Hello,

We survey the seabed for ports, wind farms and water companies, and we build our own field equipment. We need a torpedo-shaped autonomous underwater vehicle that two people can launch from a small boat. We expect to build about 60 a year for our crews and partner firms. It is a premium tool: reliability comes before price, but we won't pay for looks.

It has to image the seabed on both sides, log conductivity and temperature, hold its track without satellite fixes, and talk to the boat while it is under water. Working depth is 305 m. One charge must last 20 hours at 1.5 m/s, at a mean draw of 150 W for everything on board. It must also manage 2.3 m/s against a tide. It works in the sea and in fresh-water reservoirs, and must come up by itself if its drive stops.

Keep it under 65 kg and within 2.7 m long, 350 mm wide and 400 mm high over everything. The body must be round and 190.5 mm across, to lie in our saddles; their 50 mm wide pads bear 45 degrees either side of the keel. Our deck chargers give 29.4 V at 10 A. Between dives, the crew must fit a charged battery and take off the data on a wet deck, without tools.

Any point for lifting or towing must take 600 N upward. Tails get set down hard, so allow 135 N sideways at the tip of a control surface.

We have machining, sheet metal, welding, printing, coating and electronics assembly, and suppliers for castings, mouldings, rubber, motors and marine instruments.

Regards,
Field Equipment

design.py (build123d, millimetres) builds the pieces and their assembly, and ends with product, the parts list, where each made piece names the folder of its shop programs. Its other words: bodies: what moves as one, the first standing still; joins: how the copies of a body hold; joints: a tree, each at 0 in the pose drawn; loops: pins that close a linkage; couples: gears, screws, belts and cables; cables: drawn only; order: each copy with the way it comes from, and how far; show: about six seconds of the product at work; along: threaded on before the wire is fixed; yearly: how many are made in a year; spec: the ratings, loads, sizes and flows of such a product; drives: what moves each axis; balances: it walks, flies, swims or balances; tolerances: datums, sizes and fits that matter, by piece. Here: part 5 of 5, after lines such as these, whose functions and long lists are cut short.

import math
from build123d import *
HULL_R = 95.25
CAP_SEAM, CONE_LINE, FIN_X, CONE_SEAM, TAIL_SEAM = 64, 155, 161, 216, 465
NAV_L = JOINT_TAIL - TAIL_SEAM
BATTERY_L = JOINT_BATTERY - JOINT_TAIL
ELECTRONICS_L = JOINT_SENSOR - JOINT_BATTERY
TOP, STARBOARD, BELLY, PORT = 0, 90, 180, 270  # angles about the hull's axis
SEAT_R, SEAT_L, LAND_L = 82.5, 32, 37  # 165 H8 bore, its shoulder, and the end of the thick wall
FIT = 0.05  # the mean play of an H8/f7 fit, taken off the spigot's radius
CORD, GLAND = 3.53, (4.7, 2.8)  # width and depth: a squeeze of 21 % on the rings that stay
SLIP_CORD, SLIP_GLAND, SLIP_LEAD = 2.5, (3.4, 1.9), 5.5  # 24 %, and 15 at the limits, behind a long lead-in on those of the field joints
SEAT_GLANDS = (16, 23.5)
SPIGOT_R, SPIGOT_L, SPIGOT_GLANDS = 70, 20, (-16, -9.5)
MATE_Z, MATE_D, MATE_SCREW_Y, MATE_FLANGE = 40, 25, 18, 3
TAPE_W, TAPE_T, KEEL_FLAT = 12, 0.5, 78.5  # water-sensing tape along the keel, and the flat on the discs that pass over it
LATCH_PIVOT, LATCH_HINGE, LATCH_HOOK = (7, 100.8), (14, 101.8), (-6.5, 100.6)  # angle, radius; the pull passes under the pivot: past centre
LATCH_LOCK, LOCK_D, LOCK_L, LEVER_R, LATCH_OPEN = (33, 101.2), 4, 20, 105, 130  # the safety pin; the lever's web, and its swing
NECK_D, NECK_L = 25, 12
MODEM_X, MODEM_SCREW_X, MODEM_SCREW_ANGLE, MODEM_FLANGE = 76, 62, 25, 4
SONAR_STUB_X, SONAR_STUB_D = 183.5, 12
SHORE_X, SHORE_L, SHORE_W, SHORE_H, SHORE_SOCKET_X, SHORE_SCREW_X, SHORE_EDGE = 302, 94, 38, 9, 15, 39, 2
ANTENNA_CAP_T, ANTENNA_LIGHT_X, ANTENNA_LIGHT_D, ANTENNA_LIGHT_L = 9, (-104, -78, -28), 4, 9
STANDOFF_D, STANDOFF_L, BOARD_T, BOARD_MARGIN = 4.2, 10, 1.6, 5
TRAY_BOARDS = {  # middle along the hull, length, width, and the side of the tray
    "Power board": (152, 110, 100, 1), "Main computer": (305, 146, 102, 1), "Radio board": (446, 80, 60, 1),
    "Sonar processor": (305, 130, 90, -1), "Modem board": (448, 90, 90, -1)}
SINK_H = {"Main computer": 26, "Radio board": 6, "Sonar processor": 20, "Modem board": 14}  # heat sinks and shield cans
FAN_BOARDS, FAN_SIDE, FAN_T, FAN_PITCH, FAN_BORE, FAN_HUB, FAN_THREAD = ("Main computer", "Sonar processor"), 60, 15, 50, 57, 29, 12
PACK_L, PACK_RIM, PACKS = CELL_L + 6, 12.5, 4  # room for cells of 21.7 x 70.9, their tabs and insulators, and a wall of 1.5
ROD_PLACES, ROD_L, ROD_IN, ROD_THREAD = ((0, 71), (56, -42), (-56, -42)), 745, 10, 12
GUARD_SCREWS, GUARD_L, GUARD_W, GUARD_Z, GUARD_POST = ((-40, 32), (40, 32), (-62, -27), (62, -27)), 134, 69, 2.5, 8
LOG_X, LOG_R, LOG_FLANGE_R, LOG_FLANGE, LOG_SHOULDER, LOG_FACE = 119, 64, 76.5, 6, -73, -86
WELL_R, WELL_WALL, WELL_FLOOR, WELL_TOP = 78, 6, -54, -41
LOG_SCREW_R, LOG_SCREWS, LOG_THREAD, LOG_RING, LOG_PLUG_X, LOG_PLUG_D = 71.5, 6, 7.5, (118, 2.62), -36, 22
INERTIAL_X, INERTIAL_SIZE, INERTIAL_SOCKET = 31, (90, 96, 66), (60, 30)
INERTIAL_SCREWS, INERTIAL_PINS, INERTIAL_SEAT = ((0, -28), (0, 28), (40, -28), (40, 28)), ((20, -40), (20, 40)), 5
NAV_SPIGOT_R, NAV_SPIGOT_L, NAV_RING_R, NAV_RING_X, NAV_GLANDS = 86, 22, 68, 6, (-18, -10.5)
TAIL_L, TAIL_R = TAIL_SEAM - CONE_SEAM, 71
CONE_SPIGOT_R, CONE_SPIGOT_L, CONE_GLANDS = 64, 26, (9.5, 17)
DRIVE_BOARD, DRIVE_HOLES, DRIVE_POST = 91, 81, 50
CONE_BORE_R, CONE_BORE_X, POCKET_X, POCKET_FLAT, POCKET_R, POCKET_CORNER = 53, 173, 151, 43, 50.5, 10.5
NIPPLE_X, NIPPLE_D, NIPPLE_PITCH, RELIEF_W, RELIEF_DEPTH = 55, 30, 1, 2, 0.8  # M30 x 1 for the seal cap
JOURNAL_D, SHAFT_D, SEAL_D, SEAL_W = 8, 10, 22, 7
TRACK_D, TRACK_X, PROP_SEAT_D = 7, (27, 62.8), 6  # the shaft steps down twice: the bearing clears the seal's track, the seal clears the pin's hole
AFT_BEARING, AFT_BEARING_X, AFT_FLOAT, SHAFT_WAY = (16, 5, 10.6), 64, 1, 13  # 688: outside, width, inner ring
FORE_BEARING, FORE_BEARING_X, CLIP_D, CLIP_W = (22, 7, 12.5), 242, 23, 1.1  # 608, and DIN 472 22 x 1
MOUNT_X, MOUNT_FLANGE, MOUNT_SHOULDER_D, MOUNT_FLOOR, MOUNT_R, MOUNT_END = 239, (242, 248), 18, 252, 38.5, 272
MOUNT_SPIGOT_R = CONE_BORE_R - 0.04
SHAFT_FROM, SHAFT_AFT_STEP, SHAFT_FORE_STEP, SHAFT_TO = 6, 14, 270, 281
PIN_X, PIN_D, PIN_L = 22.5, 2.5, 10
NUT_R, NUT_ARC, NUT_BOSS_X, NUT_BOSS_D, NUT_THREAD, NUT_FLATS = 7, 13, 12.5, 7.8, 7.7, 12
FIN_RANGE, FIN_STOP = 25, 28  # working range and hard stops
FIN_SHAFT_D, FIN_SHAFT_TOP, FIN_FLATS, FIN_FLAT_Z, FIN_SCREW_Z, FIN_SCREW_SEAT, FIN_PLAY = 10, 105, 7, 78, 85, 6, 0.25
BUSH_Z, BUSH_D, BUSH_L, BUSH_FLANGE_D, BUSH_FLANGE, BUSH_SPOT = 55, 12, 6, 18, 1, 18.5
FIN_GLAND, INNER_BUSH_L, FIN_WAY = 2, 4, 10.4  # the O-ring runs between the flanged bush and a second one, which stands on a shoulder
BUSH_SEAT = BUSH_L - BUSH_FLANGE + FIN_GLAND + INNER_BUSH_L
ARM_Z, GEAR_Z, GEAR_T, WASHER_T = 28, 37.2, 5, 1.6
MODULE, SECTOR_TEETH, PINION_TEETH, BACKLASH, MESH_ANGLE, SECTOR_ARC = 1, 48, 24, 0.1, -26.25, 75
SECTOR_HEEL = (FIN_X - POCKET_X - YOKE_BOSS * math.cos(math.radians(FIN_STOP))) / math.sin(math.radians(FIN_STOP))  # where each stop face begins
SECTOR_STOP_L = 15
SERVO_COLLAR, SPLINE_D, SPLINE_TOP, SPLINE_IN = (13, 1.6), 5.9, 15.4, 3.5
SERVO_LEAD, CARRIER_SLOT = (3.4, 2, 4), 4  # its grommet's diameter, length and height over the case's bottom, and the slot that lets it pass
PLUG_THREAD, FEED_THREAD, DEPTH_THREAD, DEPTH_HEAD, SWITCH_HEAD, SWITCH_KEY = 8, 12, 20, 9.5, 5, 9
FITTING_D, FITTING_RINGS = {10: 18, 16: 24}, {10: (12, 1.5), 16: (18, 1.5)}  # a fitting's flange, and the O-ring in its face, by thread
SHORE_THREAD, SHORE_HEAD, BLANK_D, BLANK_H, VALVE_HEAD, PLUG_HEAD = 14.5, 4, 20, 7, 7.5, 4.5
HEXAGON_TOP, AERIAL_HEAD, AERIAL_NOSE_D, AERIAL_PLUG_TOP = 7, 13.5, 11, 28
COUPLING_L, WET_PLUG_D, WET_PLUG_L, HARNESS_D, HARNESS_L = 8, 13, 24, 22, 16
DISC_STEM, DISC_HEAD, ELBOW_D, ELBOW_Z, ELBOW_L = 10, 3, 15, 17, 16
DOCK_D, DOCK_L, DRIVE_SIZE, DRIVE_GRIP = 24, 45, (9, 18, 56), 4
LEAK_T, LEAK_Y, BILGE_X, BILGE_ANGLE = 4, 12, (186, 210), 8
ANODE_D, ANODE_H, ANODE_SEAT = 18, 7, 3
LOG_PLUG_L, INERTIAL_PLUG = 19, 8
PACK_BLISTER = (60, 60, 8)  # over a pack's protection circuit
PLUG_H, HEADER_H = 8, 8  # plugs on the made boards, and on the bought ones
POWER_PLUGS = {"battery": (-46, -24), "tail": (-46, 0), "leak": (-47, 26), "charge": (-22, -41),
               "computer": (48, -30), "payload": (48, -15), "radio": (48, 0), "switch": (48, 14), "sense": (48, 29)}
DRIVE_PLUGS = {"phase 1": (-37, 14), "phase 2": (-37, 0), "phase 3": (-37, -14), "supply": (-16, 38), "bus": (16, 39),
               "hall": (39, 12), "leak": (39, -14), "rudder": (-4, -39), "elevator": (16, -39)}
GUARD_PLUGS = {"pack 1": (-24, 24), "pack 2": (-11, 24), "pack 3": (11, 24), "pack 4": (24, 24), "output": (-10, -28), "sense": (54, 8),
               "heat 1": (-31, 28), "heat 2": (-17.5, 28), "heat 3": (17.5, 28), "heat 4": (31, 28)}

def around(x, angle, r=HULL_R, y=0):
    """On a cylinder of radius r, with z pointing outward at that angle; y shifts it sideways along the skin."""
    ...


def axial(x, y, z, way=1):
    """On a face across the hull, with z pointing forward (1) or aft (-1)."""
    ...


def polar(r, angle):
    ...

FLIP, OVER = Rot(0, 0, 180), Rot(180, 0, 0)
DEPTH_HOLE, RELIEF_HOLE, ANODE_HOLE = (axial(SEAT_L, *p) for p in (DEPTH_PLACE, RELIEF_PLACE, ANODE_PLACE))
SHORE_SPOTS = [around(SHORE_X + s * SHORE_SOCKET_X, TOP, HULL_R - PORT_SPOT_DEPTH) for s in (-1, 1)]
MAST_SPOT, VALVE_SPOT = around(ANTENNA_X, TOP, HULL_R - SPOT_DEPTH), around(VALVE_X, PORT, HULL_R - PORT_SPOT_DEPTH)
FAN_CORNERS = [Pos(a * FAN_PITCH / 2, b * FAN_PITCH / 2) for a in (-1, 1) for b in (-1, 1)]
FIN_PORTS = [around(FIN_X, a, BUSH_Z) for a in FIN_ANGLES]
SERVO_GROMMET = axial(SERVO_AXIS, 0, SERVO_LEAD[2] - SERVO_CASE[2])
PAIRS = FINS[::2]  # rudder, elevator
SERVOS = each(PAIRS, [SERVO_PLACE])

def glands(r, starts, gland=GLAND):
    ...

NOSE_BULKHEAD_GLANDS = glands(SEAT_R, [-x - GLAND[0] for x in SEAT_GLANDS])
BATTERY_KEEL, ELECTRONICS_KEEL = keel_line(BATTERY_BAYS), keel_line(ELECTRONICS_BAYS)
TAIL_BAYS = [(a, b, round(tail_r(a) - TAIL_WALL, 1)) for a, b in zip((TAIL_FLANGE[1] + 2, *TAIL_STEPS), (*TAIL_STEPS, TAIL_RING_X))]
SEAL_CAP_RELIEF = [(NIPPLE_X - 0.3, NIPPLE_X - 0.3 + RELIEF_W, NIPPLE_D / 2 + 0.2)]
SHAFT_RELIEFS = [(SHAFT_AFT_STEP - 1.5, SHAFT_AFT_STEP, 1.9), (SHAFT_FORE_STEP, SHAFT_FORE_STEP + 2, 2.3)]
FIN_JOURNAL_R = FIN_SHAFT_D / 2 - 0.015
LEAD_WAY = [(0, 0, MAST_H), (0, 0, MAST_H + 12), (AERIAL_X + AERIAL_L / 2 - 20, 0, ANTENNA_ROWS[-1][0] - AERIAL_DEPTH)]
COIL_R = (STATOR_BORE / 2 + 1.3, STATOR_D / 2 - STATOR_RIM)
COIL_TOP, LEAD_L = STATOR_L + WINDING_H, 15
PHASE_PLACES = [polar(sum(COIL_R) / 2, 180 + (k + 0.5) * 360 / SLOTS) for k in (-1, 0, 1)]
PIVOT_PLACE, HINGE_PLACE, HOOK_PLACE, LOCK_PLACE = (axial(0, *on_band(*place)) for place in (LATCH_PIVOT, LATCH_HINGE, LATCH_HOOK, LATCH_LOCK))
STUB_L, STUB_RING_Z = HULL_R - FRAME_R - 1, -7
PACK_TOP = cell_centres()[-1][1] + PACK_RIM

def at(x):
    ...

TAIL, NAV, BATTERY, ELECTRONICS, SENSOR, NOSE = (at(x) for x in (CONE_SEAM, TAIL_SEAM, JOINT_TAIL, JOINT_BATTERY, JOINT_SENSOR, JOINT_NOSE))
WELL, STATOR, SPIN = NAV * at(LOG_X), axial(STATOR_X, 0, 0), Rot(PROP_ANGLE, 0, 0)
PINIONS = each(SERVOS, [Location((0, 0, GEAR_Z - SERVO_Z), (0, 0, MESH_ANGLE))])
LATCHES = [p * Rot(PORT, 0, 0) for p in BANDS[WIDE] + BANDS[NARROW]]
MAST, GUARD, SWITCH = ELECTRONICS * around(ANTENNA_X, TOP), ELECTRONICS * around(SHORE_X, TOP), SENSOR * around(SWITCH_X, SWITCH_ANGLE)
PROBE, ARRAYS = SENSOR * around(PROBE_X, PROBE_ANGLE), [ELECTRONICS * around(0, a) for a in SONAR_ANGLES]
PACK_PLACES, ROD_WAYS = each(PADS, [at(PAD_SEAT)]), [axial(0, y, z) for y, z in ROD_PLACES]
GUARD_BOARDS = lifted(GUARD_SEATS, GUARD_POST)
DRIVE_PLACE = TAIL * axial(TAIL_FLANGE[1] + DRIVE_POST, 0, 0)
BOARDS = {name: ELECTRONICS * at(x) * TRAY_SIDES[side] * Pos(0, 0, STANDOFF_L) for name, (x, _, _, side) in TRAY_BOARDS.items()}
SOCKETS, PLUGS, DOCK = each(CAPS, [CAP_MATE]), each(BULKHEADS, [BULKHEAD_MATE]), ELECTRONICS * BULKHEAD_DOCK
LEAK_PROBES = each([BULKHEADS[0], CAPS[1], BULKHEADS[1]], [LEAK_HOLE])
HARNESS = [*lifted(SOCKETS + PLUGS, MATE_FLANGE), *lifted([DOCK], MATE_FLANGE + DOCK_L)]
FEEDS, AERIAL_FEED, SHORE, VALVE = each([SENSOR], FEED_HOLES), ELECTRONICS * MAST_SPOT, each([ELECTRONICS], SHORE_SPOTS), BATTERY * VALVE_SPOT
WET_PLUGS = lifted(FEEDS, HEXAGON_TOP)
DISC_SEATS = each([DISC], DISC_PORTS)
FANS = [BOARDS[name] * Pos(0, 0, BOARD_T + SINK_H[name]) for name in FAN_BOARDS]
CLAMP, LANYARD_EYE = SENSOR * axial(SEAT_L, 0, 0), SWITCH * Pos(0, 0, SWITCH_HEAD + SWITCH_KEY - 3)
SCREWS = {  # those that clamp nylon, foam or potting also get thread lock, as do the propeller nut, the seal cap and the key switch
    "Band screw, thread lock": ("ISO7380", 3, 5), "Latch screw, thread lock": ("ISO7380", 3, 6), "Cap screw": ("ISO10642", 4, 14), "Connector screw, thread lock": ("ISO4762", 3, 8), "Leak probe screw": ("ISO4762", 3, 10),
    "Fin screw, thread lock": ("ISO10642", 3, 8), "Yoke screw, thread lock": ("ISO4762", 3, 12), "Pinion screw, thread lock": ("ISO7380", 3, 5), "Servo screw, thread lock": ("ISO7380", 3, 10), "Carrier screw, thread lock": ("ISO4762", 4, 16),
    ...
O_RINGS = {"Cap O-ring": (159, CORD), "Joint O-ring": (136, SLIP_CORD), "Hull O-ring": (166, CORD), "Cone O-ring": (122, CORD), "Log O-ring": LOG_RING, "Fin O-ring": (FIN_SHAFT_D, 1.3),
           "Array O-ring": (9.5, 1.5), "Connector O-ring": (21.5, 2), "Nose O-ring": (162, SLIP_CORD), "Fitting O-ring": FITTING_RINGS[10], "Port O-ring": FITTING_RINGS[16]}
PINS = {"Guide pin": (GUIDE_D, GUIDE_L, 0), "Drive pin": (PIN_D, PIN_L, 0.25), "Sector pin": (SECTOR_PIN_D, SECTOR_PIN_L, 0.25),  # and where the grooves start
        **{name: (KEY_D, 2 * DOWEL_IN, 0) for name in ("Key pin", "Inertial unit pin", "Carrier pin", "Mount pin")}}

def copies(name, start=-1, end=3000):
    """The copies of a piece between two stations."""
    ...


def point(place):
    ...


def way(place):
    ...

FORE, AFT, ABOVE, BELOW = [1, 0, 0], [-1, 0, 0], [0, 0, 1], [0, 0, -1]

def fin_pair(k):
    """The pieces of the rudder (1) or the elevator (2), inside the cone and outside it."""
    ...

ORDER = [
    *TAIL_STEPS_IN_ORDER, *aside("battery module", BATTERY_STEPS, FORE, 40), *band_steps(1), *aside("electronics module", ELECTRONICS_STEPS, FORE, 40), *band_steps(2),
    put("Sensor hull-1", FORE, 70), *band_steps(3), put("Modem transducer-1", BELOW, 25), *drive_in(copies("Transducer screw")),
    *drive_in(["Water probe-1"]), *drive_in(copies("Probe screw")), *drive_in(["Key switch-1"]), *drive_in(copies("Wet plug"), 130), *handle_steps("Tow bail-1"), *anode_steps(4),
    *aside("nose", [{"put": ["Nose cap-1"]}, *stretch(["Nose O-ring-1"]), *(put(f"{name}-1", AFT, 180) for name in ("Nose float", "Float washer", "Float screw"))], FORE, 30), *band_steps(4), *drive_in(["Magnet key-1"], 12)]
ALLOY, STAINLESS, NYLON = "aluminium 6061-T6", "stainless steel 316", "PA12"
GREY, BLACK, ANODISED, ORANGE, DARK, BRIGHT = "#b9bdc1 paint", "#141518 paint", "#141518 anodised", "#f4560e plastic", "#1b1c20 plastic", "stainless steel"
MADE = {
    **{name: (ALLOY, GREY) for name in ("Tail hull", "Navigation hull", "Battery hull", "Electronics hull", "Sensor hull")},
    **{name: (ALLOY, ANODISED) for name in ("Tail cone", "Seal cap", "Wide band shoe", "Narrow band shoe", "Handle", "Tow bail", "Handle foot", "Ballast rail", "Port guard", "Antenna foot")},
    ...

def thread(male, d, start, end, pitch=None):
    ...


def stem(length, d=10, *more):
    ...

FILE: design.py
def coupled(male, d, z=0):
    """The thread of a plug's coupling nut, or of its socket, from z up."""
    return thread(male, d, (0, 0, z), (0, 0, z + COUPLING_L + (not male)))


def fan_threads(name):
    top = BOARD_T + SINK_H[name]
    return [thread(False, 4, (p.position.X, p.position.Y, top), (p.position.X, p.position.Y, top - FAN_THREAD)) for p in FAN_CORNERS]


def post_threads(length):
    return {"threads": [thread(True, 3, (0, 0, 0), (0, 0, -6)), thread(False, 3, (0, 0, length), (0, 0, length - 6))]}


def unit(name, material, finish, grams, **more):
    return {"bought": name, "material": material, "finish": finish, "grams": grams, **more}


MOTOR = "frameless torque motor 70 x 10, bore 40, 0.75 N m, Hall sensors"
SERVO = "brushless servo actuator 40 x 20, aluminium case, steel gears, magnetic encoder, serial bus with angle and current feedback, 7.4 V, 3.2 N m"
LATCH = "over-centre band latch 62 x 30 for R96, adjustable U-bolt M3 with nuts, eye for a safety pin, stainless steel 316, 1500 N"
DRIVE = "removable solid-state drive 1 TB in a latching panel dock, IPX4, 5 V 3 W"
LOG = "Doppler velocity log, phased array 300 kHz, 24 V 6 W, rated 500 m"
TAPE = f"self-adhesive water-sensing tape {TAPE_W} x {TAPE_T}, two tinned strips under a wick, 5 V, with lead and plug, cut to"
BUSH_PLASTIC = "PEEK with carbon fibre and solid lubricant"
BOUGHT = {
    **{name: {"bought": f"{standard} M{d}x{length}", "material": STAINLESS, "finish": BRIGHT} for name, (standard, d, length) in SCREWS.items()},
    **{name: {"bought": f"ORING {bore}x{cord}", "material": "rubber NBR"} for name, (bore, cord) in O_RINGS.items()},
    **{name: unit(f"grooved pin ISO {8743 if start else 8745} {d} x {length}, stainless", STAINLESS, BRIGHT, round(d * d * length / 165, 1)) for name, (d, length, start) in PINS.items()},
    **{name: {"bought": size} for name, size in {
        "Fore bearing inner": "BEARING 608", "Fore bearing outer": "BEARING 608", "Aft bearing inner": "BEARING 688", "Aft bearing outer": "BEARING 688",
        "Shaft washer": "ISO7089 M6", "Shaft nut": "ISO7040 M6", "Rod nut": "ISO7040 M5", "Tie rod": f"ROD M5x{ROD_L}",
        "Tray standoff": f"STANDOFF M3x{STANDOFF_L}", "Tray nut": "CLINCH M4"}.items()},
    "Motor stator": unit(MOTOR, "laminated silicon steel", "steel", 89.2), "Motor windings": unit(MOTOR, "copper, potted", "copper", 102.9),
    "Motor rotor": unit(MOTOR, "steel ring with neodymium magnets", "nickel", 71.6), "Motor leads": unit(MOTOR, "copper wire in ptfe, glass-epoxy board", "green", 2.9),
    "Fin servo case": unit(SERVO, ALLOY, ANODISED, 78),
    "Fin servo output": unit(SERVO, "hardened steel", "steel", 1.2, threads=[thread(False, 3, (0, 0, SPLINE_TOP), (0, 0, SPLINE_TOP - 4.8))]),
    "Fin bush": unit(f"flanged plain bush {FIN_SHAFT_D} x {BUSH_D} x {BUSH_L}, flange {BUSH_FLANGE_D}, for under water, 150 MPa", BUSH_PLASTIC, "dark grey plastic", 0.5),
    "Inner fin bush": unit(f"plain bush {FIN_SHAFT_D} x {BUSH_D} x {INNER_BUSH_L}, for under water, 150 MPa", BUSH_PLASTIC, "dark grey plastic", 0.2),
    "Shaft seal": unit("high-pressure rotary shaft seal 7 x 22 x 7, FKM with a ptfe lip, 50 bar", "rubber FKM", "black rubber", 5),
    "Circlip": unit("bore circlip DIN 472 22 x 1, groove 23 x 1.1", "spring steel", "blackened spring steel", 1),
    "Shaft key": unit("parallel key DIN6885 A 2 x 2 x 10, steel C45", "steel C45", "bright steel", 0.3),
    "Drive board post": unit(f"male-female hexagon standoff M3 x {DRIVE_POST} + 6, 5.5 across flats, brass", "brass", "brass", 11.1, **post_threads(DRIVE_POST)),
    "Protection board post": unit(f"male-female hexagon standoff M3 x {GUARD_POST} + 6, 5.5 across flats, brass", "brass", "brass", 1.7, **post_threads(GUARD_POST)),
    "Latch base": unit(LATCH, STAINLESS, BRIGHT, 8), "Latch lever": unit(LATCH, STAINLESS, BRIGHT, 12), "Latch bail": unit(LATCH, STAINLESS, BRIGHT, 13),
    "Latch keeper": unit("keeper for a band latch, R96, stainless steel 316", STAINLESS, BRIGHT, 5),
    "Latch pin": unit(f"ball detent pin {LOCK_D} x {LOCK_L}, stainless steel 316", STAINLESS, BRIGHT, 3.4),
    "Relief valve": unit("pressure relief valve and vacuum port M16 x 1.5, bore 10, opens at 0.7 bar, hexagon socket 6, O-ring face seal, rated 600 m", STAINLESS, BRIGHT, 30, **stem(FEED_THREAD, 16)),
    "Vacuum plug": unit("vacuum plug with pressure relief M10 x 1, opens at 0.3 bar, hexagon socket 5, O-ring face seal, rated 600 m", STAINLESS, BRIGHT, 12, **stem(PLUG_THREAD)),
    "Breather": unit("membrane vent M10 x 1, stainless, splash-proof, 2 l/min, O-ring face seal", STAINLESS, BRIGHT, 10, **stem(PLUG_THREAD)),
    "Grommet": unit("push-in rubber grommet for a 16 mm hole, bore 12, 2 mm panel", "rubber EPDM", "black rubber", 1.4),
    "Float washer": unit("large washer ISO 7093 M5, 5.3 x 15 x 1.2, stainless", STAINLESS, BRIGHT, 1.5),
    "Bulkhead socket": unit("sealed bulkhead socket M10 x 1, keyed, 6 contacts of 3 A, O-ring face seal, rated 600 m", STAINLESS, BRIGHT, 19, **stem(FEED_THREAD, 10, coupled(True, 10, HEXAGON_TOP))),
    "Wet plug": unit("sealed cable plug, keyed, coupling nut M10 x 1, 6 contacts of 3 A, rated 600 m", "polyurethane", "black plastic", 7, threads=[coupled(False, 10)]),
    "Aerial socket": unit("sealed push-on coaxial bulkhead socket M10 x 1, 50 ohm to 3 GHz, 1 A on its core, O-ring face seal, rated 600 m", STAINLESS, BRIGHT, 19, **stem(FEED_THREAD)),
    "Aerial plug": unit("sealed push-on coaxial plug, floating insert, 50 ohm to 3 GHz, 1 A on its core, rated 600 m", "polyurethane", "black plastic", 6),
    "Harness plug": unit("keyed cable plug for a panel unit, coupling nut M18 x 1", "PBT-GF30", "black plastic", 12, threads=[coupled(False, 18)]),
    "Disc socket": unit("circular panel socket M12, keyed and coded for power or data", "brass", "nickel", 11, **stem(DISC_STEM, 12, coupled(True, 12, DISC_HEAD))),
    "Angled plug": unit("angled circular plug M12, keyed and coded for power or data", "PBT-GF30", "black plastic", 12, threads=[coupled(False, 12)]),
    "Fan": unit("axial fan 60 x 60 x 15, 12 V 1.6 W, 28 m3/h", "PBT-GF30", "black plastic", 41),
    "Shore socket": unit("sealed recessed bulkhead socket M16 x 1.5, 8 contacts of 5 A, O-ring face seal, rated 600 m", STAINLESS, BLACK, 24,
                         **stem(SHORE_THREAD, 16, thread(False, 12, (0, 0, SHORE_HEAD), (0, 0, SHORE_HEAD - COUPLING_L - 1)))),
    "Blanking plug": unit("fluted blanking plug M12 x 1 with its seal, for the recessed socket, rated 600 m", "acetal (POM)", "black plastic", 4, **stem(COUPLING_L, 12)),
    "Depth sensor": unit("pressure sensor 0 to 40 bar absolute, M10 x 1, O-ring face seal, 5 V", STAINLESS, BRIGHT, 24, **stem(DEPTH_THREAD)),
    "Key switch": unit("magnetic reed switch M16 x 1.5, normally closed, potted, 100 V 0.5 A, rated 600 m", "acetal round a steel keeper", "black plastic", 9, **stem(FEED_THREAD, 16)),
    "Magnet key": unit("magnet key for the reed switch", "neodymium magnet", "black plastic", 3),
    "Blind-mate socket": unit("blind-mate socket, floating insert, 4 x 30 A and 12 signal contacts, IPX4", "PBT-GF30", "black plastic", 38, threads=[coupled(True, 18, MATE_FLANGE)]),
    "Blind-mate plug": unit("blind-mate plug, 4 x 30 A and 12 signal contacts, IPX4", "PBT-GF30", "black plastic", 42, threads=[coupled(True, 18, MATE_FLANGE)]),
    "Leak probe": unit("leak probe, gold-plated combs, 5 V", "FR4", "gold", 2), "Bilge probe": unit("self-adhesive leak probe, gold-plated combs on a flexible pad, 5 V", "FR4", "gold", 2),
    "Battery leak tape": unit(f"{TAPE} 744", "polyester", "white plastic", 6), "Electronics leak tape": unit(f"{TAPE} 451", "polyester", "white plastic", 3.5),
    "Cell pack": unit("lithium-ion battery pack 7s3p of 21700 cells, 25.2 V 15 Ah, 378 Wh, with protection circuit and thermistor", "cells in a PC V0 case", "#2456a6 plastic", 1560),
    "Doppler log housing": unit(LOG, ALLOY, "#6f7b6c paint", 800), "Doppler log face": unit(LOG, "ceramic in polyurethane", "#b3261c plastic", 420),
    "Inertial unit": unit("inertial navigation unit, fibre-optic gyros, 24 V 12 W", ALLOY, "#d8a722 paint", 1600,
                          threads=[thread(False, 4, (x, y, WELL_TOP), (x, y, WELL_TOP + 10)) for x, y in INERTIAL_SCREWS]),
    "Side-scan array": unit("side-scan sonar array 900 and 1800 kHz, rated 600 m", "ceramic in polyurethane", "#17181b plastic", 520),

    "Modem transducer": unit("acoustic modem and long-baseline transducer 20 to 30 kHz, rated 600 m", "ceramic in polyurethane", "#101113 plastic", 480),
    "Water probe": unit("conductivity and temperature probe, 12 V 0.2 W, rated 500 m", "ceramic in polyurethane", "#101113 plastic", 85),
    "Locator beacon": unit("underwater locator beacon 37.5 kHz, with its own cell, rated 6000 m", "aluminium 7075-T6", "aluminium", 130),
    "Anode": unit(f"zinc button anode {ANODE_D} x {ANODE_H}", "zinc", "zinc", 9),
    "Aerial module": unit("potted aerial module with diplexer: satellite, 2.4 GHz, status lights and strobes, 5 V 2 W, rated 600 m", "polyurethane", "#d9d4c4 plastic", 48),
    "Light pipe": unit(f"light pipe {ANTENNA_LIGHT_D} x {ANTENNA_LIGHT_L}", "PC", "clear", 0.2),
    "Main computer": unit("single-board computer 146 x 102 with heat sink, 12 V 18 W", "FR4", "green", 420, threads=fan_threads("Main computer")),
    "Radio board": unit("satellite receiver, satellite modem and 2.4 GHz radio board, 5 V 3 W", "FR4", "green", 70),
    "Drive dock": unit(DRIVE, "PBT-GF30", "black plastic", 42, threads=[coupled(True, 18, MATE_FLANGE + DOCK_L)]), "Data drive": unit(DRIVE, ALLOY, ANODISED, 22),
    "Sonar processor": unit("side-scan sonar processor board with heat sink, 12 V 12 W", "FR4", "blue", 290, threads=fan_threads("Sonar processor")),
    "Modem board": unit("acoustic modem board with its amplifier, 12 V 4 W", "FR4", "green", 190)}
PIECES = {name: {"folder": name.replace("Top fin", "Fin").lower().replace(" ", "_"), "material": material, "finish": finish} for name, (material, finish) in MADE.items()} | BOUGHT
for name in ("Wide band strap", "Narrow band strap"):
    PIECES[name]["flexible"] = True
PIECES["Battery cap"]["threads"] = [thread(False, 5, (SEAT_L, y, z), (SEAT_L - ROD_THREAD, y, z)) for y, z in ROD_PLACES]
PIECES["Tail cone"]["threads"] = [thread(True, NIPPLE_D, (NIPPLE_X, 0, 0), (CAP_SEAM - RELIEF_W, 0, 0), NIPPLE_PITCH)]
PIECES["Seal cap"]["threads"] = [thread(False, NIPPLE_D, (CAP_SEAM, 0, 0), (SEAL_CAP_RELIEF[0][1], 0, 0), NIPPLE_PITCH)]
PIECES["Propeller shaft"]["threads"] = [thread(True, 5, (SHAFT_FROM, 0, 0), (SHAFT_RELIEFS[0][0], 0, 0)), thread(True, 6, (SHAFT_TO, 0, 0), (SHAFT_RELIEFS[1][1], 0, 0))]
PIECES["Propeller nut"]["threads"] = [thread(False, 5, (NUT_BOSS_X, 0, 0), (NUT_BOSS_X - NUT_THREAD, 0, 0))]


def joined(names, other, how):
    return [[copy, other(k) if callable(other) else other, how] for k, copy in enumerate(names)]


JOINS = [  # seal, bushes and grooved pins are sold oversize and drawn at their holes' size
    ["Motor stator-1", "Motor mount-1", "glue"], ["Motor rotor-1", "Rotor hub-1", "glue"], ["Propeller sleeve-1", "Propeller-1", "glue"], ["Bilge probe-1", "Tail hull-1", "glue"],
    ["Shaft seal-1", "Tail cone-1", "press"], ["Drive pin-1", "Propeller shaft-1", "press"], *joined(["Aft bearing inner-1", "Fore bearing inner-1"], "Propeller shaft-1", "press"),
    *joined(["Aerial plug-1", "Aerial module-1", "Antenna cap-1"], "Antenna fin-1", "glue"), ["Magnet key-1", "Key switch-1", "magnet"],
    ["Beacon clamp-1", "Locator beacon-1", "clamp"], *joined(copies("Pack pad"), lambda k: f"Pack holder-{k + k // PACKS + 1}", "glue"),
    ["Battery leak tape-1", "Battery hull-1", "glue"], ["Electronics leak tape-1", "Electronics hull-1", "glue"],
    *joined(copies("Light pipe"), "Antenna cap-1", "glue"), *joined([*copies("Fin bush"), *copies("Inner fin bush"), "Mount pin-1"], "Tail cone-1", "press"),
    *(join for pin, piece in (("Guide pin", "Battery cap"), ("Carrier pin", "Servo carrier"), ("Sector pin", "Sector"), ("Sector pin", "Yoke"))
      for join in joined(copies(pin), lambda k: f"{piece}-{k // 2 + 1}", "press")),
    *joined(copies("Key pin"), "Nose bulkhead-1", "press"), *joined(copies("Inertial unit pin"), "Navigation hull-1", "press"),
    *joined(copies("Tray standoff") + copies("Tray nut"), "Electronics tray-1", "press")]


def cable(d, start, via, end, finish="black rubber"):
    """From one terminal to another, each a place whose z points away from it."""
    points = [start.position, *(Vector(p) for p in via), end.position]
    between = [(c - a).normalized() for a, c in zip(points, points[2:])]
    ways = [Plane(start).z_dir, *between, -Plane(end).z_dir]
    return {"d": d, "finish": finish, "through": [["hull", point(Pos(p)), [round(v, 3) + 0.0 for v in w]] for p, w in zip(points, ways)]}


def route(module, *points):
    return [(module * Pos(p)).position for p in points]


def coil(start, end, r, first, last, z=0):
    """A service loop along the hull, from one angle about its axis to another: its slack lets a cap or bulkhead be drawn out."""
    n = round(abs(last - first) / 45)
    turns = [polar(r, 90 + first + (last - first) * k / n) for k in range(n + 1)]
    return [(start + (end - start) * k / n, u, z + v) for k, (u, v) in enumerate(turns)]


def plug(board, plugs, name):
    return board * Pos(*plugs[name], BOARD_T + PLUG_H)


def drive_plug(name):
    return plug(DRIVE_PLACE, DRIVE_PLUGS, name)


def power_plug(name):
    return plug(BOARDS["Power board"], POWER_PLUGS, name)


def header(name, end, y):
    """On a bought board's aft (-1) or fore (1) header."""
    _, length, _, side = TRAY_BOARDS[name]
    return BOARDS[name] * Pos(end * (length / 2 - BOARD_MARGIN), side * y, BOARD_T + HEADER_H)


def harness(k, y, z):
    """At the back of the k-th panel unit's plug."""
    return Pos(0, y, z) * HARNESS[k] * Pos(0, 0, HARNESS_L)


def dry_end(fitting, length):
    return fitting * Pos(0, 0, -length) * OVER


def wet_end(k):
    return WET_PLUGS[k] * Pos(0, 0, WET_PLUG_L)


def elbow(k):
    """Where the lead enters the k-th angled plug."""
    return DISC_SEATS[k] * axial(ELBOW_L, 0, DISC_HEAD + ELBOW_Z)


def disc_back(k):
    return DISC_SEATS[k] * Pos(0, 0, -DISC_STEM) * OVER


def probe_pad(k, y):
    return Location(LEAK_PROBES[k].position + Plane(LEAK_PROBES[k]).z_dir * LEAK_T / 2 + Vector(0, y, 4.5))


def leak_lead(k, half, *via):
    """From a probe up to the blind-mate half on the same cap or bulkhead."""
    end = half.position + Plane(half).z_dir * MATE_FLANGE / 2 - Vector(0, 0, MATE_D / 2 + 2)
    return cable(2, probe_pad(k, LEAK_Y), via, Location(end) * OVER, SIGNAL)


def tape_lead(k, module, end, *via):
    """From a tape's end, in a loop that lets the cap or bulkhead be drawn out, to the probe on it."""
    x, r = end
    return cable(1.6, module * Pos(x, 0, TAPE_T - r), route(module, *via), probe_pad(k, -LEAK_Y), SIGNAL)


def pack_lead(block, k, pole):
    """Each pack's plus (1), minus (-1) and thermistor (0) keep their own lanes through the holders' windows."""
    s, board = 1 - 2 * block, GUARD_BOARDS[block]
    power = plug(board, GUARD_PLUGS, f"pack {k + 1}")
    end = power * Pos(0, -2.5 * pole, 0) if pole else plug(board, GUARD_PLUGS, f"heat {k + 1}")
    x, y, face = PACK_PLACES[PACKS * block + k].position.X + PACK_L / 2, power.position.Y + 2.6 * pole, board.position.X
    via = [(x + 11 * s, y, 48), (x + 32 * s, y, 49), (face, y, 49), (face + (13 + 2 * pole) * s, y, 48), (face + (21 + 3.5 * pole) * s, (y + end.position.Y) / 2, 38 - pole)]
    return cable(2.4 if pole else 1.6, Pos(x, y, PACK_TOP + PACK_BLISTER[2]), via, end, (SIGNAL, RED, "black plastic")[pole])


def fan_lead(name, y):
    side = TRAY_BOARDS[name][3]
    end, fan = header(name, 1, y), FANS[FAN_BOARDS.index(name)]
    start = fan * axial(FAN_SIDE / 2, side * y, 3)
    return cable(1.6, start, [(end.position.X - 8, y, start.position.Z - side)], end, RED)


def servo_lead(k):
    return SERVOS[k] * SERVO_GROMMET * Pos(0, 0, SERVO_LEAD[1])


def inertial_plug(side):
    return WELL * Pos(INERTIAL_SOCKET[0], side * INERTIAL_SOCKET[1], WELL_TOP + INERTIAL_SIZE[2] + INERTIAL_PLUG)


# Rails. 25.2 V (21 to 29.4) from eight protected packs: two protection boards (15 A fuse a pack, cutoff dead until mated, 15 A fuse at the output) -> blind-mate ->
#   power board (20 A fuse, cutoff that opens when the magnet key goes in: this is the stop) -> 25.2 V switched, 12 A peak, back through the battery to the drive board,
#   the inertial unit and the log.
#   12 V 3.2 A from the power board: computer, sonar processor, their two fans, modem, water probe. 5 V 2 A: radio, aerial, data drive, depth sensor, leak probes.
#   The two 12 V leads end there in JST VH plugs, the radio's 5 V lead in a JST XH (3 A, 22 AWG): neither kind fits the other's socket.
#   On the drive board: 12 V for the gates, 5 V for controller and Hall sensors, 7.4 V 4 A for the servos.
#   Charging, 29.4 V 10 A: shore socket -> 15 A fuse, charge switch and ideal diode on the power board -> its 20 A fuse -> the packs, with the key in or out.
#   The charge switch conducts only while both protection boards find all their packs between 0 and 45 C (a wire from each, in the leak lead) and the probes are dry;
#   this runs on the battery's side of the key, without the computer, and an open wire stops the charge.
# Propeller motor: drive board's three-phase bridge (7.2 A, 20 A peak), three phase leads and a Hall cable.
# Fin servos: its two servo plugs, one three-core lead each, whose serial wire takes the order out and brings angle and current back. They find zero between the hard stops.
# The drive board takes its orders by CAN from the computer, and its watchdog stops the motor. The bilge probe goes to it; the three probes on cap and bulkheads,
#   and the two keel tapes that are plugged on them, reach power board and computer through the blind-mate halves. Each pack's thermistor goes to its protection board,
#   which the computer reads.
# Sonar processor, modem and radio each have a supply lead and a data lead to the computer. The fans take 40 W to the wall: the sinks run 30 K over the sea.
# Every lead that crosses from one part to another has a plug in reach: on the backs of the panel units, on the chassis disc behind the dock bulkhead,
#   and on the nose bulkhead behind the nose. The antenna's lead is plugged on the radio board while the chassis is still 100 out, the log's before it is lifted in.
# Each hull has its own anode on a bare seat; the cone is bonded to it through bare faces and screws, and all screws in the wet go in with jointing compound.
RED, SIGNAL, DATA = "#b3261c plastic", "grey plastic", "#2456a6 plastic"
SERVO_WAY = ((12.5, -23.5, 3.5), (20.5, -31.5, 6), (38, -35, 10), (66, -42.3, 13.8), (96, -42.3, 13.8))
CABLES = [
    *(cable(1.8, STATOR * Pos(*root, COIL_TOP + LEAD_L), [(298, y, 41), (307, y, 51), (320, y, 51), (326, y, 44)], drive_plug(f"phase {k}"), RED)
      for k, (root, y) in enumerate(zip(PHASE_PLACES, (14, 0, -14)), 1)),
    cable(3, STATOR * Pos(sum(COIL_R) / 2, 0, COIL_TOP + 2.5), [(290, 5, -39), (305, 12, -57), (320, 12, -60), (329, 12, -49)], drive_plug("hall"), SIGNAL),
    cable(2.4, servo_lead(0), [*route(PAIRS[0], *SERVO_WAY), (292, -54, 8), (319, -58, 4), (328, -48, 4)], drive_plug("rudder"), SIGNAL),
    cable(2.4, servo_lead(1), [*route(PAIRS[1], *SERVO_WAY), (281, -25, -35), (294, -45, -22), (306, -57, -16), (319, -58, -16), (328, -48, -16)], drive_plug("elevator"), SIGNAL),
    cable(6, harness(2, 4, 3), [(600, 8, 50), *coil(530, 385, 48, 0, 270), (352, 42, 14)], drive_plug("supply"), RED),
    cable(4, harness(2, -4, 4), [(600, -6, 50), *coil(515, 385, 42, 25, 225), (352, 38, -18)], drive_plug("bus"), DATA),
    cable(4, harness(2, 0, -5), [(620, 2, 35), (560, 16, 35), (535, 34, 38), (552, 50, 46), (600, 42, 52), (630, 32, 50)], inertial_plug(1), DATA),
    cable(4, WELL * Pos(LOG_PLUG_X, 0, WELL_FLOOR + LOG_PLUG_L), [(540, -6, -12), (522, -24, 6), (530, -34, 32), (570, -36, 46), (628, -31, 50)], inertial_plug(-1), DATA),
    leak_lead(0, PLUGS[0], (686, 10, -30)),
    cable(2, TAIL * around(sum(BILGE_X) / 2, BELLY, TAIL_BAYS[-1][2] - LEAK_T) * OVER, [(404, -2, -72), (365, -10, -66), (338, -14, -52)], drive_plug("leak"), SIGNAL),
    *(cable(d, harness(0, y, 4), route(BATTERY, (60, y, 53), (300, y, 54), (345, y, 54), *coil(377, 413, r, 35, 325), (445, y, 54), (490, y, 54), (730, y, 54), (755, y, 53)),
            harness(1, y, 4), finish) for d, y, r, finish in ((6, 4, 61, RED), (4, -4, 55, DATA))),
    *(pack_lead(block, k, pole) for block in (0, 1) for k in range(PACKS) for pole in (1, -1, 0)),
    *(cable(5, plug(GUARD_BOARDS[k], GUARD_PLUGS, "output"), route(BATTERY, *coil(x, 398, 42, 180 - 10 * y, 180 - 37.5 * y), (430, y, 45), (470, y, 45), (730, y, 45), (758, y, 44)),
            harness(1, y, -4), RED) for k, x, y in ((0, 387, 4), (1, 403, -4))),
    *(cable(2.4, plug(GUARD_BOARDS[k], GUARD_PLUGS, "sense"), route(BATTERY, *coil(x, 406, 48, 6 * y, 17.5 * y), (432, y, 55), (470, y, 55), (730, y, 55), (756, y, 54), (776, 0.6 * y, 44)),
            harness(1, 0.4 * y, 0), SIGNAL) for k, x, y in ((0, 381, -18), (1, 409, 18))),
    leak_lead(1, SOCKETS[1], *route(BATTERY, (772, 12, -52), (800, 8, -20), (812, 2, 8))),
    tape_lead(1, BATTERY, BATTERY_KEEL[-1], (761, -6, -82), (762, -24, -68), (764, -38, -42), (780, -38, -8), (790, -22, 8), (790, -8, -10), (778, -10, -42)),
    tape_lead(2, ELECTRONICS, ELECTRONICS_KEEL[0], (47, -8, -78), (54, -24, -58), (56, -30, -20), (52, -26, 8), (42, -18, 8), (39, -22, -20), (37, -18, -52)),
    cable(6, harness(3, -4, -3), route(ELECTRONICS, (80, -6, 40), (135, 4, 62), (160, -18, 60), (140, -40, 54), (112, -30, 38)), power_plug("battery"), RED),
    cable(6, harness(3, 4, -3), route(ELECTRONICS, (80, 6, 40), (135, 36, 56), (164, 20, 48), (150, -4, 44), (118, -3, 37)), power_plug("tail"), RED),
    cable(4, harness(3, 0, 5), route(ELECTRONICS, (80, 0, 52), (125, -8, 68), *coil(160, 205, 20, 30, 300, 48), (228, -2, 46)), header("Main computer", -1, -8), DATA),
    leak_lead(2, PLUGS[1], *route(ELECTRONICS, (40, 24, -52), (40, 22, -20), (35, 4, 8))),
    cable(2.4, harness(3, 8, 2), route(ELECTRONICS, (76, 16, 38), (140, 20, 30), (154, 32, 28), (140, 42, 28), (112, 30, 28)), power_plug("leak"), SIGNAL),
    *(cable(d, dry_end(SHORE[k], SHORE_THREAD), route(ELECTRONICS, (x - 16, 4 * s, 64), (220, 5 * s, 74), (100, 5 * s, 74), (74, 6 * s, 74), (55, 21 * s, 70)), elbow(k), finish)
      for k, s, x, d, finish in ((0, -1, SHORE_X - SHORE_SOCKET_X, 5, RED), (1, 1, SHORE_X + SHORE_SOCKET_X, 4, DATA))),
    cable(5, disc_back(0), route(ELECTRONICS, (114, -50, 35)), power_plug("charge"), RED),
    cable(4, disc_back(1), route(ELECTRONICS, (150, 54, 40), (216, 38, 38)), header("Main computer", -1, 36), DATA),
    *(cable(d, power_plug(name), route(ELECTRONICS, (218, POWER_PLUGS[name][1], 34)), header("Main computer", -1, POWER_PLUGS[name][1]), finish)
      for d, name, finish in ((4, "computer", RED), (3, "sense", SIGNAL))),
    cable(3, power_plug("payload"), route(ELECTRONICS, (210, -15, 26), (220, -15, 12), (220, -15, -22), (232, -15, -40)), header("Sonar processor", -1, -15), RED),
    cable(3, power_plug("radio"), route(ELECTRONICS, (214, 6, 32), (245, 36, 46), (280, 44, 44), (365, 44, 44), (400, 16, 36)), header("Radio board", -1, 10), RED),
    cable(3, header("Main computer", 1, -10), route(ELECTRONICS, (392, -10, 33)), header("Radio board", -1, -10), DATA),
    cable(4, header("Sonar processor", 1, -10), route(ELECTRONICS, (386, -10, -44)), header("Modem board", -1, -10), RED),
    cable(2.4, header("Modem board", -1, 12), route(ELECTRONICS, (400, 10, -35), (391, 8.5, -20), (391, 8.5, 12), (382, 12, 25)), header("Main computer", 1, 14), DATA),
    fan_lead("Main computer", -19), fan_lead("Sonar processor", -19),
    cable(2.4, harness(4, 0, 0), route(ELECTRONICS, *coil(122, 190, 22, -165, 290, -42), (212, 20, -30), (220, 20, -16), (220, 20, 12), (229, 20, 24)), header("Main computer", -1, 20), DATA),
    cable(2.4, header("Sonar processor", 1, 3.5), route(ELECTRONICS, (378, 3.5, -38), (391, 3.5, -20), (391, 3.5, 12), (382, 3.5, 24)), header("Main computer", 1, 3.5), DATA),
    *(lead for k, s in ((0, -1), (1, 1)) for lead in (
        cable(2.4, ARRAYS[k] * Pos(SONAR_STUB_X, 0, -STUB_L) * OVER, route(ELECTRONICS, (174, 71 * s, -12.5), (150, 74 * s, -13), (94, 75 * s, -11), (66, 76 * s, -11), (56, 73.5 * s, -15)), elbow(2 + k)),
        cable(2.4, disc_back(2 + k), route(ELECTRONICS, (150, 48 * s, -42), (226, 30 * s, -44)), header("Sonar processor", -1, 28 * s)))),
    cable(4, dry_end(AERIAL_FEED, FEED_THREAD), route(ELECTRONICS, (440, 0, 66), (414, 8, 58), (408, 32, 50), (436, 46, 46), (468, 34, 44), (480, 10, 36)), header("Radio board", 1, 0)),
    cable(4, MAST * Pos(0, 0, AERIAL_PLUG_TOP), route(MAST, (-9, 0, 45)), MAST * Pos(LEAD_WAY[-1]) * Rot(0, 148, 0)),
    cable(2.4, dry_end(FEEDS[0], FEED_THREAD), route(ELECTRONICS, (530, -24, 46), (400, -42, 46), (270, -42, 48), (228, -14, 58), (204, 12, 40)), power_plug("switch"), SIGNAL),
    cable(4, dry_end(FEEDS[1], FEED_THREAD), route(ELECTRONICS, (530, 0, -46), (497, 0, -42)), header("Modem board", 1, 0)),
    *(cable(2.4, start, route(ELECTRONICS, (525, 34 * s, -41), (420, 29 * s, -46), (391, 28 * s, -20), (391, 28 * s, 12), (382, 28 * s, 24)), header("Main computer", 1, 28 * s), SIGNAL)
      for start, s in ((dry_end(FEEDS[2], FEED_THREAD), -1), (dry_end(SENSOR * DEPTH_HOLE, DEPTH_THREAD), 1))),
    cable(2.4, wet_end(0), route(SENSOR, (84, -32, 42), (88, -48, 42), (70, -44, 52), (52, -26, 64)), SWITCH * Pos(0, 0, -FEED_THREAD) * OVER),
    cable(4, wet_end(1), route(SENSOR, (92, 4, -44), (112, 20, -36), (100, 36, -32), (80, 24, -44), (76, 6, -62)), SENSOR * around(MODEM_X, BELLY, HULL_R - NECK_L) * OVER),
    cable(4, wet_end(2), route(SENSOR, (95, -32, -38), (118, -26, -22), (112, -30, 0), (94, -52, -10)), PROBE * Pos(0, 0, -NECK_L) * OVER),
    cable(2.4, LANYARD_EYE * Rot(0, -90, 0), route(SENSOR, (27, -24, 115), (18, -12, 137), (16, 2, 141), (6, 10, 142), (-6, 3, 143), (-3, -10, 142), (14, -14, 139), (44, -20, 122), (57, -28, 109)),
          LANYARD_EYE * Rot(0, 90, 0), ORANGE)]  # the key's lanyard, round the tow bail


def seal_bore(x, r=SEAT_R):
    return {"at": [x, r, 0], "size": "H8", "ra": 0.8}


def seal_spigot(r, starts, gland=GLAND, band="js9"):
    """The land between two glands, and their floors."""
    return [{"at": [min(starts) + gland[0] + 1, r - FIT, 0], "size": "js7"}, *({"at": [(a + b) / 2, floor, 0], "size": band} for a, b, floor in glands(r, starts, gland))]


def seal_faces(d, places):
    """Where the O-rings of fittings with that thread bear: ring and flange share one face, which must be flat."""
    return [{"at": [round(v, 3) + 0.0 for v in (p * Pos(sum(FITTING_RINGS[d]) / 2, 0, 0)).position], "place": 0.05, "ra": 0.8} for p in places]


BANDED = ("Navigation hull", "Battery hull", "Electronics hull", "Sensor hull", "Nose cap", "Wide band shoe", "Narrow band shoe")  # two flanges and a shoe stray by 0.35 at most
TOLERANCES = {
    **{name: {"general": "ISO 2768-fH"} for name in (*BANDED, "Servo carrier")},
    **{name: {"general": "ISO 2768-fH" if name in BANDED else "ISO 2768-mK", "features": features} for name, features in {
        "Battery hull": [seal_bore(SEAT_GLANDS[1]), seal_bore(BATTERY_L - SEAT_GLANDS[1]), *seal_faces(16, [VALVE_SPOT])],
        "Electronics hull": [seal_bore(SEAT_GLANDS[1]), seal_bore(ELECTRONICS_L - SEAT_GLANDS[1]), *seal_faces(16, SHORE_SPOTS), *seal_faces(10, [MAST_SPOT])],
        "Sensor hull": [seal_bore(SEAT_GLANDS[1])],
        "Navigation hull": [seal_bore(NAV_L - SEAT_GLANDS[1]), *seal_spigot(NAV_SPIGOT_R, NAV_GLANDS), {"at": [LOG_X, sum(LOG_RING) / 2, WELL_FLOOR], "place": 0.15, "ra": 0.8}],
        "Tail hull": [seal_bore(CONE_GLANDS[1], CONE_SPIGOT_R), seal_bore(TAIL_L + NAV_GLANDS[1], NAV_SPIGOT_R)],
        "Battery cap": seal_spigot(SEAT_R, SEAT_GLANDS) + seal_spigot(SPIGOT_R, SPIGOT_GLANDS, SLIP_GLAND, "js8"),
        **{name: [seal_bore(-SPIGOT_GLANDS[0], SPIGOT_R), *seal_spigot(SEAT_R, SEAT_GLANDS)] for name in ("Mating bulkhead", "Dock bulkhead")},
        "Nose bulkhead": seal_spigot(SEAT_R, [x for x, _, _ in NOSE_BULKHEAD_GLANDS]) + seal_faces(10, [RELIEF_HOLE]),
        "Tail cone": [{"at": [AFT_BEARING_X + 2, AFT_BEARING[0] / 2, 0], "size": "H7", "position": 0.05}, {"at": [MOUNT_X, CONE_BORE_R, 0], "size": "H8"},
                      {"at": [POCKET_X, SECTOR_HEEL + SECTOR_STOP_L, GEAR_Z + GEAR_T / 2], "place": 0.1},  # the hard stops
                      *({"at": [round(v, 3) for v in (port * Pos(BUSH_D / 2, 0, -BUSH_SEAT / 2)).position], "size": "H7", "position": 0.1} for port in FIN_PORTS),
                      *seal_spigot(CONE_SPIGOT_R, [CONE_SEAM + x for x in CONE_GLANDS])],
        "Motor mount": [{"at": [FORE_BEARING_X + 2, FORE_BEARING[0] / 2, 0], "size": "H7", "position": 0.05}, {"at": [MOUNT_X + 2, MOUNT_SPIGOT_R, 0], "size": "js7"}]}.items()},
    "Fin shaft": {"general": "ISO 2768-fH", "features": [{"at": [FIN_JOURNAL_R, 0, BUSH_Z - BUSH_L], "size": "js7", "ra": 0.4}]},
    "Propeller shaft": {"general": "ISO 2768-fH", "features": [{"at": [x, 0, JOURNAL_D / 2], "size": [0, 0.007], "ra": 0.4} for x in (AFT_BEARING_X + 2, FORE_BEARING_X + 2)]  # k5, which starts 0.001 higher
                        + [{"at": [NIPPLE_X, 0, TRACK_D / 2], "size": "h8", "ra": 0.2}]}}
SPINNING = ("Propeller", "Propeller sleeve", "Propeller collar", "Propeller nut", "Propeller shaft", "Drive pin", "Shaft key", "Rotor hub", "Motor rotor", "Shaft washer", "Shaft nut", "Fore bearing inner", "Aft bearing inner")
CONTROLS = ((1, "rudder"), (2, "elevator"))
LATCH_PARTS = ("pin", "lever", "bail")


def latch_joints(k):
    """With the pin drawn, the lever swings over centre and pushes the bail out of the keeper's hook."""
    band, (pin, lever, bail) = LATCHES[k - 1], (f"latch {k} {part}" for part in LATCH_PARTS)
    return [{"name": pin, "type": "slide", "on": "hull", "moves": pin, "at": point(band * LOCK_PLACE), "axis": FORE, "range": [0, LOCK_L + 2], "comes_out": True},
            {"name": lever, "type": "hinge", "on": "hull", "moves": lever, "at": point(band * PIVOT_PLACE), "axis": AFT, "range": [0, LATCH_OPEN], "after": {pin: LOCK_L + 2},
             "holds_by": [f"Latch pin-{k}", f"Latch lever-{k}"]},
            {"name": bail, "type": "hinge", "on": lever, "moves": bail, "at": point(band * HINGE_PLACE), "axis": FORE}]


product = {
    "name": "Autonomous underwater vehicle",
    "yearly": 60,
    "pieces": PIECES,
    "bodies": {"hull": ["Battery hull-1"], "propeller": [name + "-1" for name in SPINNING],
               **{name: [copy for part in fin_pair(k).values() for copy in part] for k, name in CONTROLS},
               **{name + " pinion": [f"Pinion-{k}", f"Pinion screw, thread lock-{k}", f"Fin servo output-{k}"] for k, name in CONTROLS},
               **{f"latch {k} {part}": [f"Latch {part}-{k}"] for k in range(1, len(LATCHES) + 1) for part in LATCH_PARTS}},
    "joins": JOINS,
    "joints": [{"name": "propeller", "type": "hinge", "on": "hull", "moves": "propeller", "at": point(at(PIN_X)), "axis": AFT},
               *({"name": name, "type": "hinge", "on": "hull", "moves": name, "at": point(PAIRS[k - 1]), "axis": way(PAIRS[k - 1]), "range": [-FIN_RANGE, FIN_RANGE]} for k, name in CONTROLS),
               *({"name": name + " pinion", "type": "hinge", "on": "hull", "moves": name + " pinion", "at": point(PINIONS[k - 1]), "axis": way(PINIONS[k - 1])} for k, name in CONTROLS),
               *(joint for k in range(1, len(LATCHES) + 1) for joint in latch_joints(k))],
    "loops": [{"between": ["hull", f"latch {k} bail"], "type": "slot", "at": point(band * HOOK_PLACE), "axis": FORE, "along": way(band * Rot(LATCH_HOOK[0] - 90, 0, 0))}
              for k, band in enumerate(LATCHES, 1)],
    "couples": [{"follows": name + " pinion", "drive": name, "ratio": -SECTOR_TEETH / PINION_TEETH, "between": [f"Pinion-{k}", f"Sector-{k}"]} for k, name in CONTROLS],
    "drives": [{"joint": "propeller", "by": ["Motor stator-1", "Motor rotor-1"], "rated": 0.75, "peak": 2.1, "speed": 10500},
               *({"joint": name, "by": [f"Fin servo case-{k}", f"Fin servo output-{k}"], "rated": 2, "peak": 5.5, "speed": 90} for k, name in CONTROLS)],
    "cables": CABLES,
    "order": ORDER,
    "show": [{"move": {"propeller": 720}, "seconds": 1, "steady": True},  # under way
             {"move": {"propeller": 1440, "elevator": FIN_RANGE}, "seconds": 1, "steady": True},  # dive
             {"move": {"propeller": 2160, "elevator": 0, "rudder": FIN_RANGE}, "seconds": 1, "steady": True},  # level off, and turn onto the survey line
             {"move": {"propeller": 3240, "rudder": -FIN_RANGE}, "seconds": 1.5, "steady": True},  # turn onto the next line
             {"move": {"propeller": 3960, "rudder": 0, "elevator": -FIN_RANGE}, "seconds": 1, "steady": True},  # climb
             {"move": {"propeller": 4320, "elevator": 0}, "seconds": 0.6, "steady": True}],
    "tolerances": TOLERANCES,
    "balances": True,  # it swims; ashore it lies in a cradle
    "spec": {"size": [2390, None, None], "grams": 58500, "depth_m": 305, "volts": 25.2, "watts": 150, "run_hours": 20, "ip": 68,
             "loads": [*({"on": copy, "newtons": 600, "way": ABOVE} for copy in (*copies("Handle"), "Tow bail-1")), {"joint": "propeller", "newton_metres": 0.75},
                       {"on": "Fin-1", "newtons": 135, "way": [0, 1, 0], "at": [FIN_X - 5, 0, 2]}]},  # the tail is set down on its lower fin, heeled by 30 degrees
}
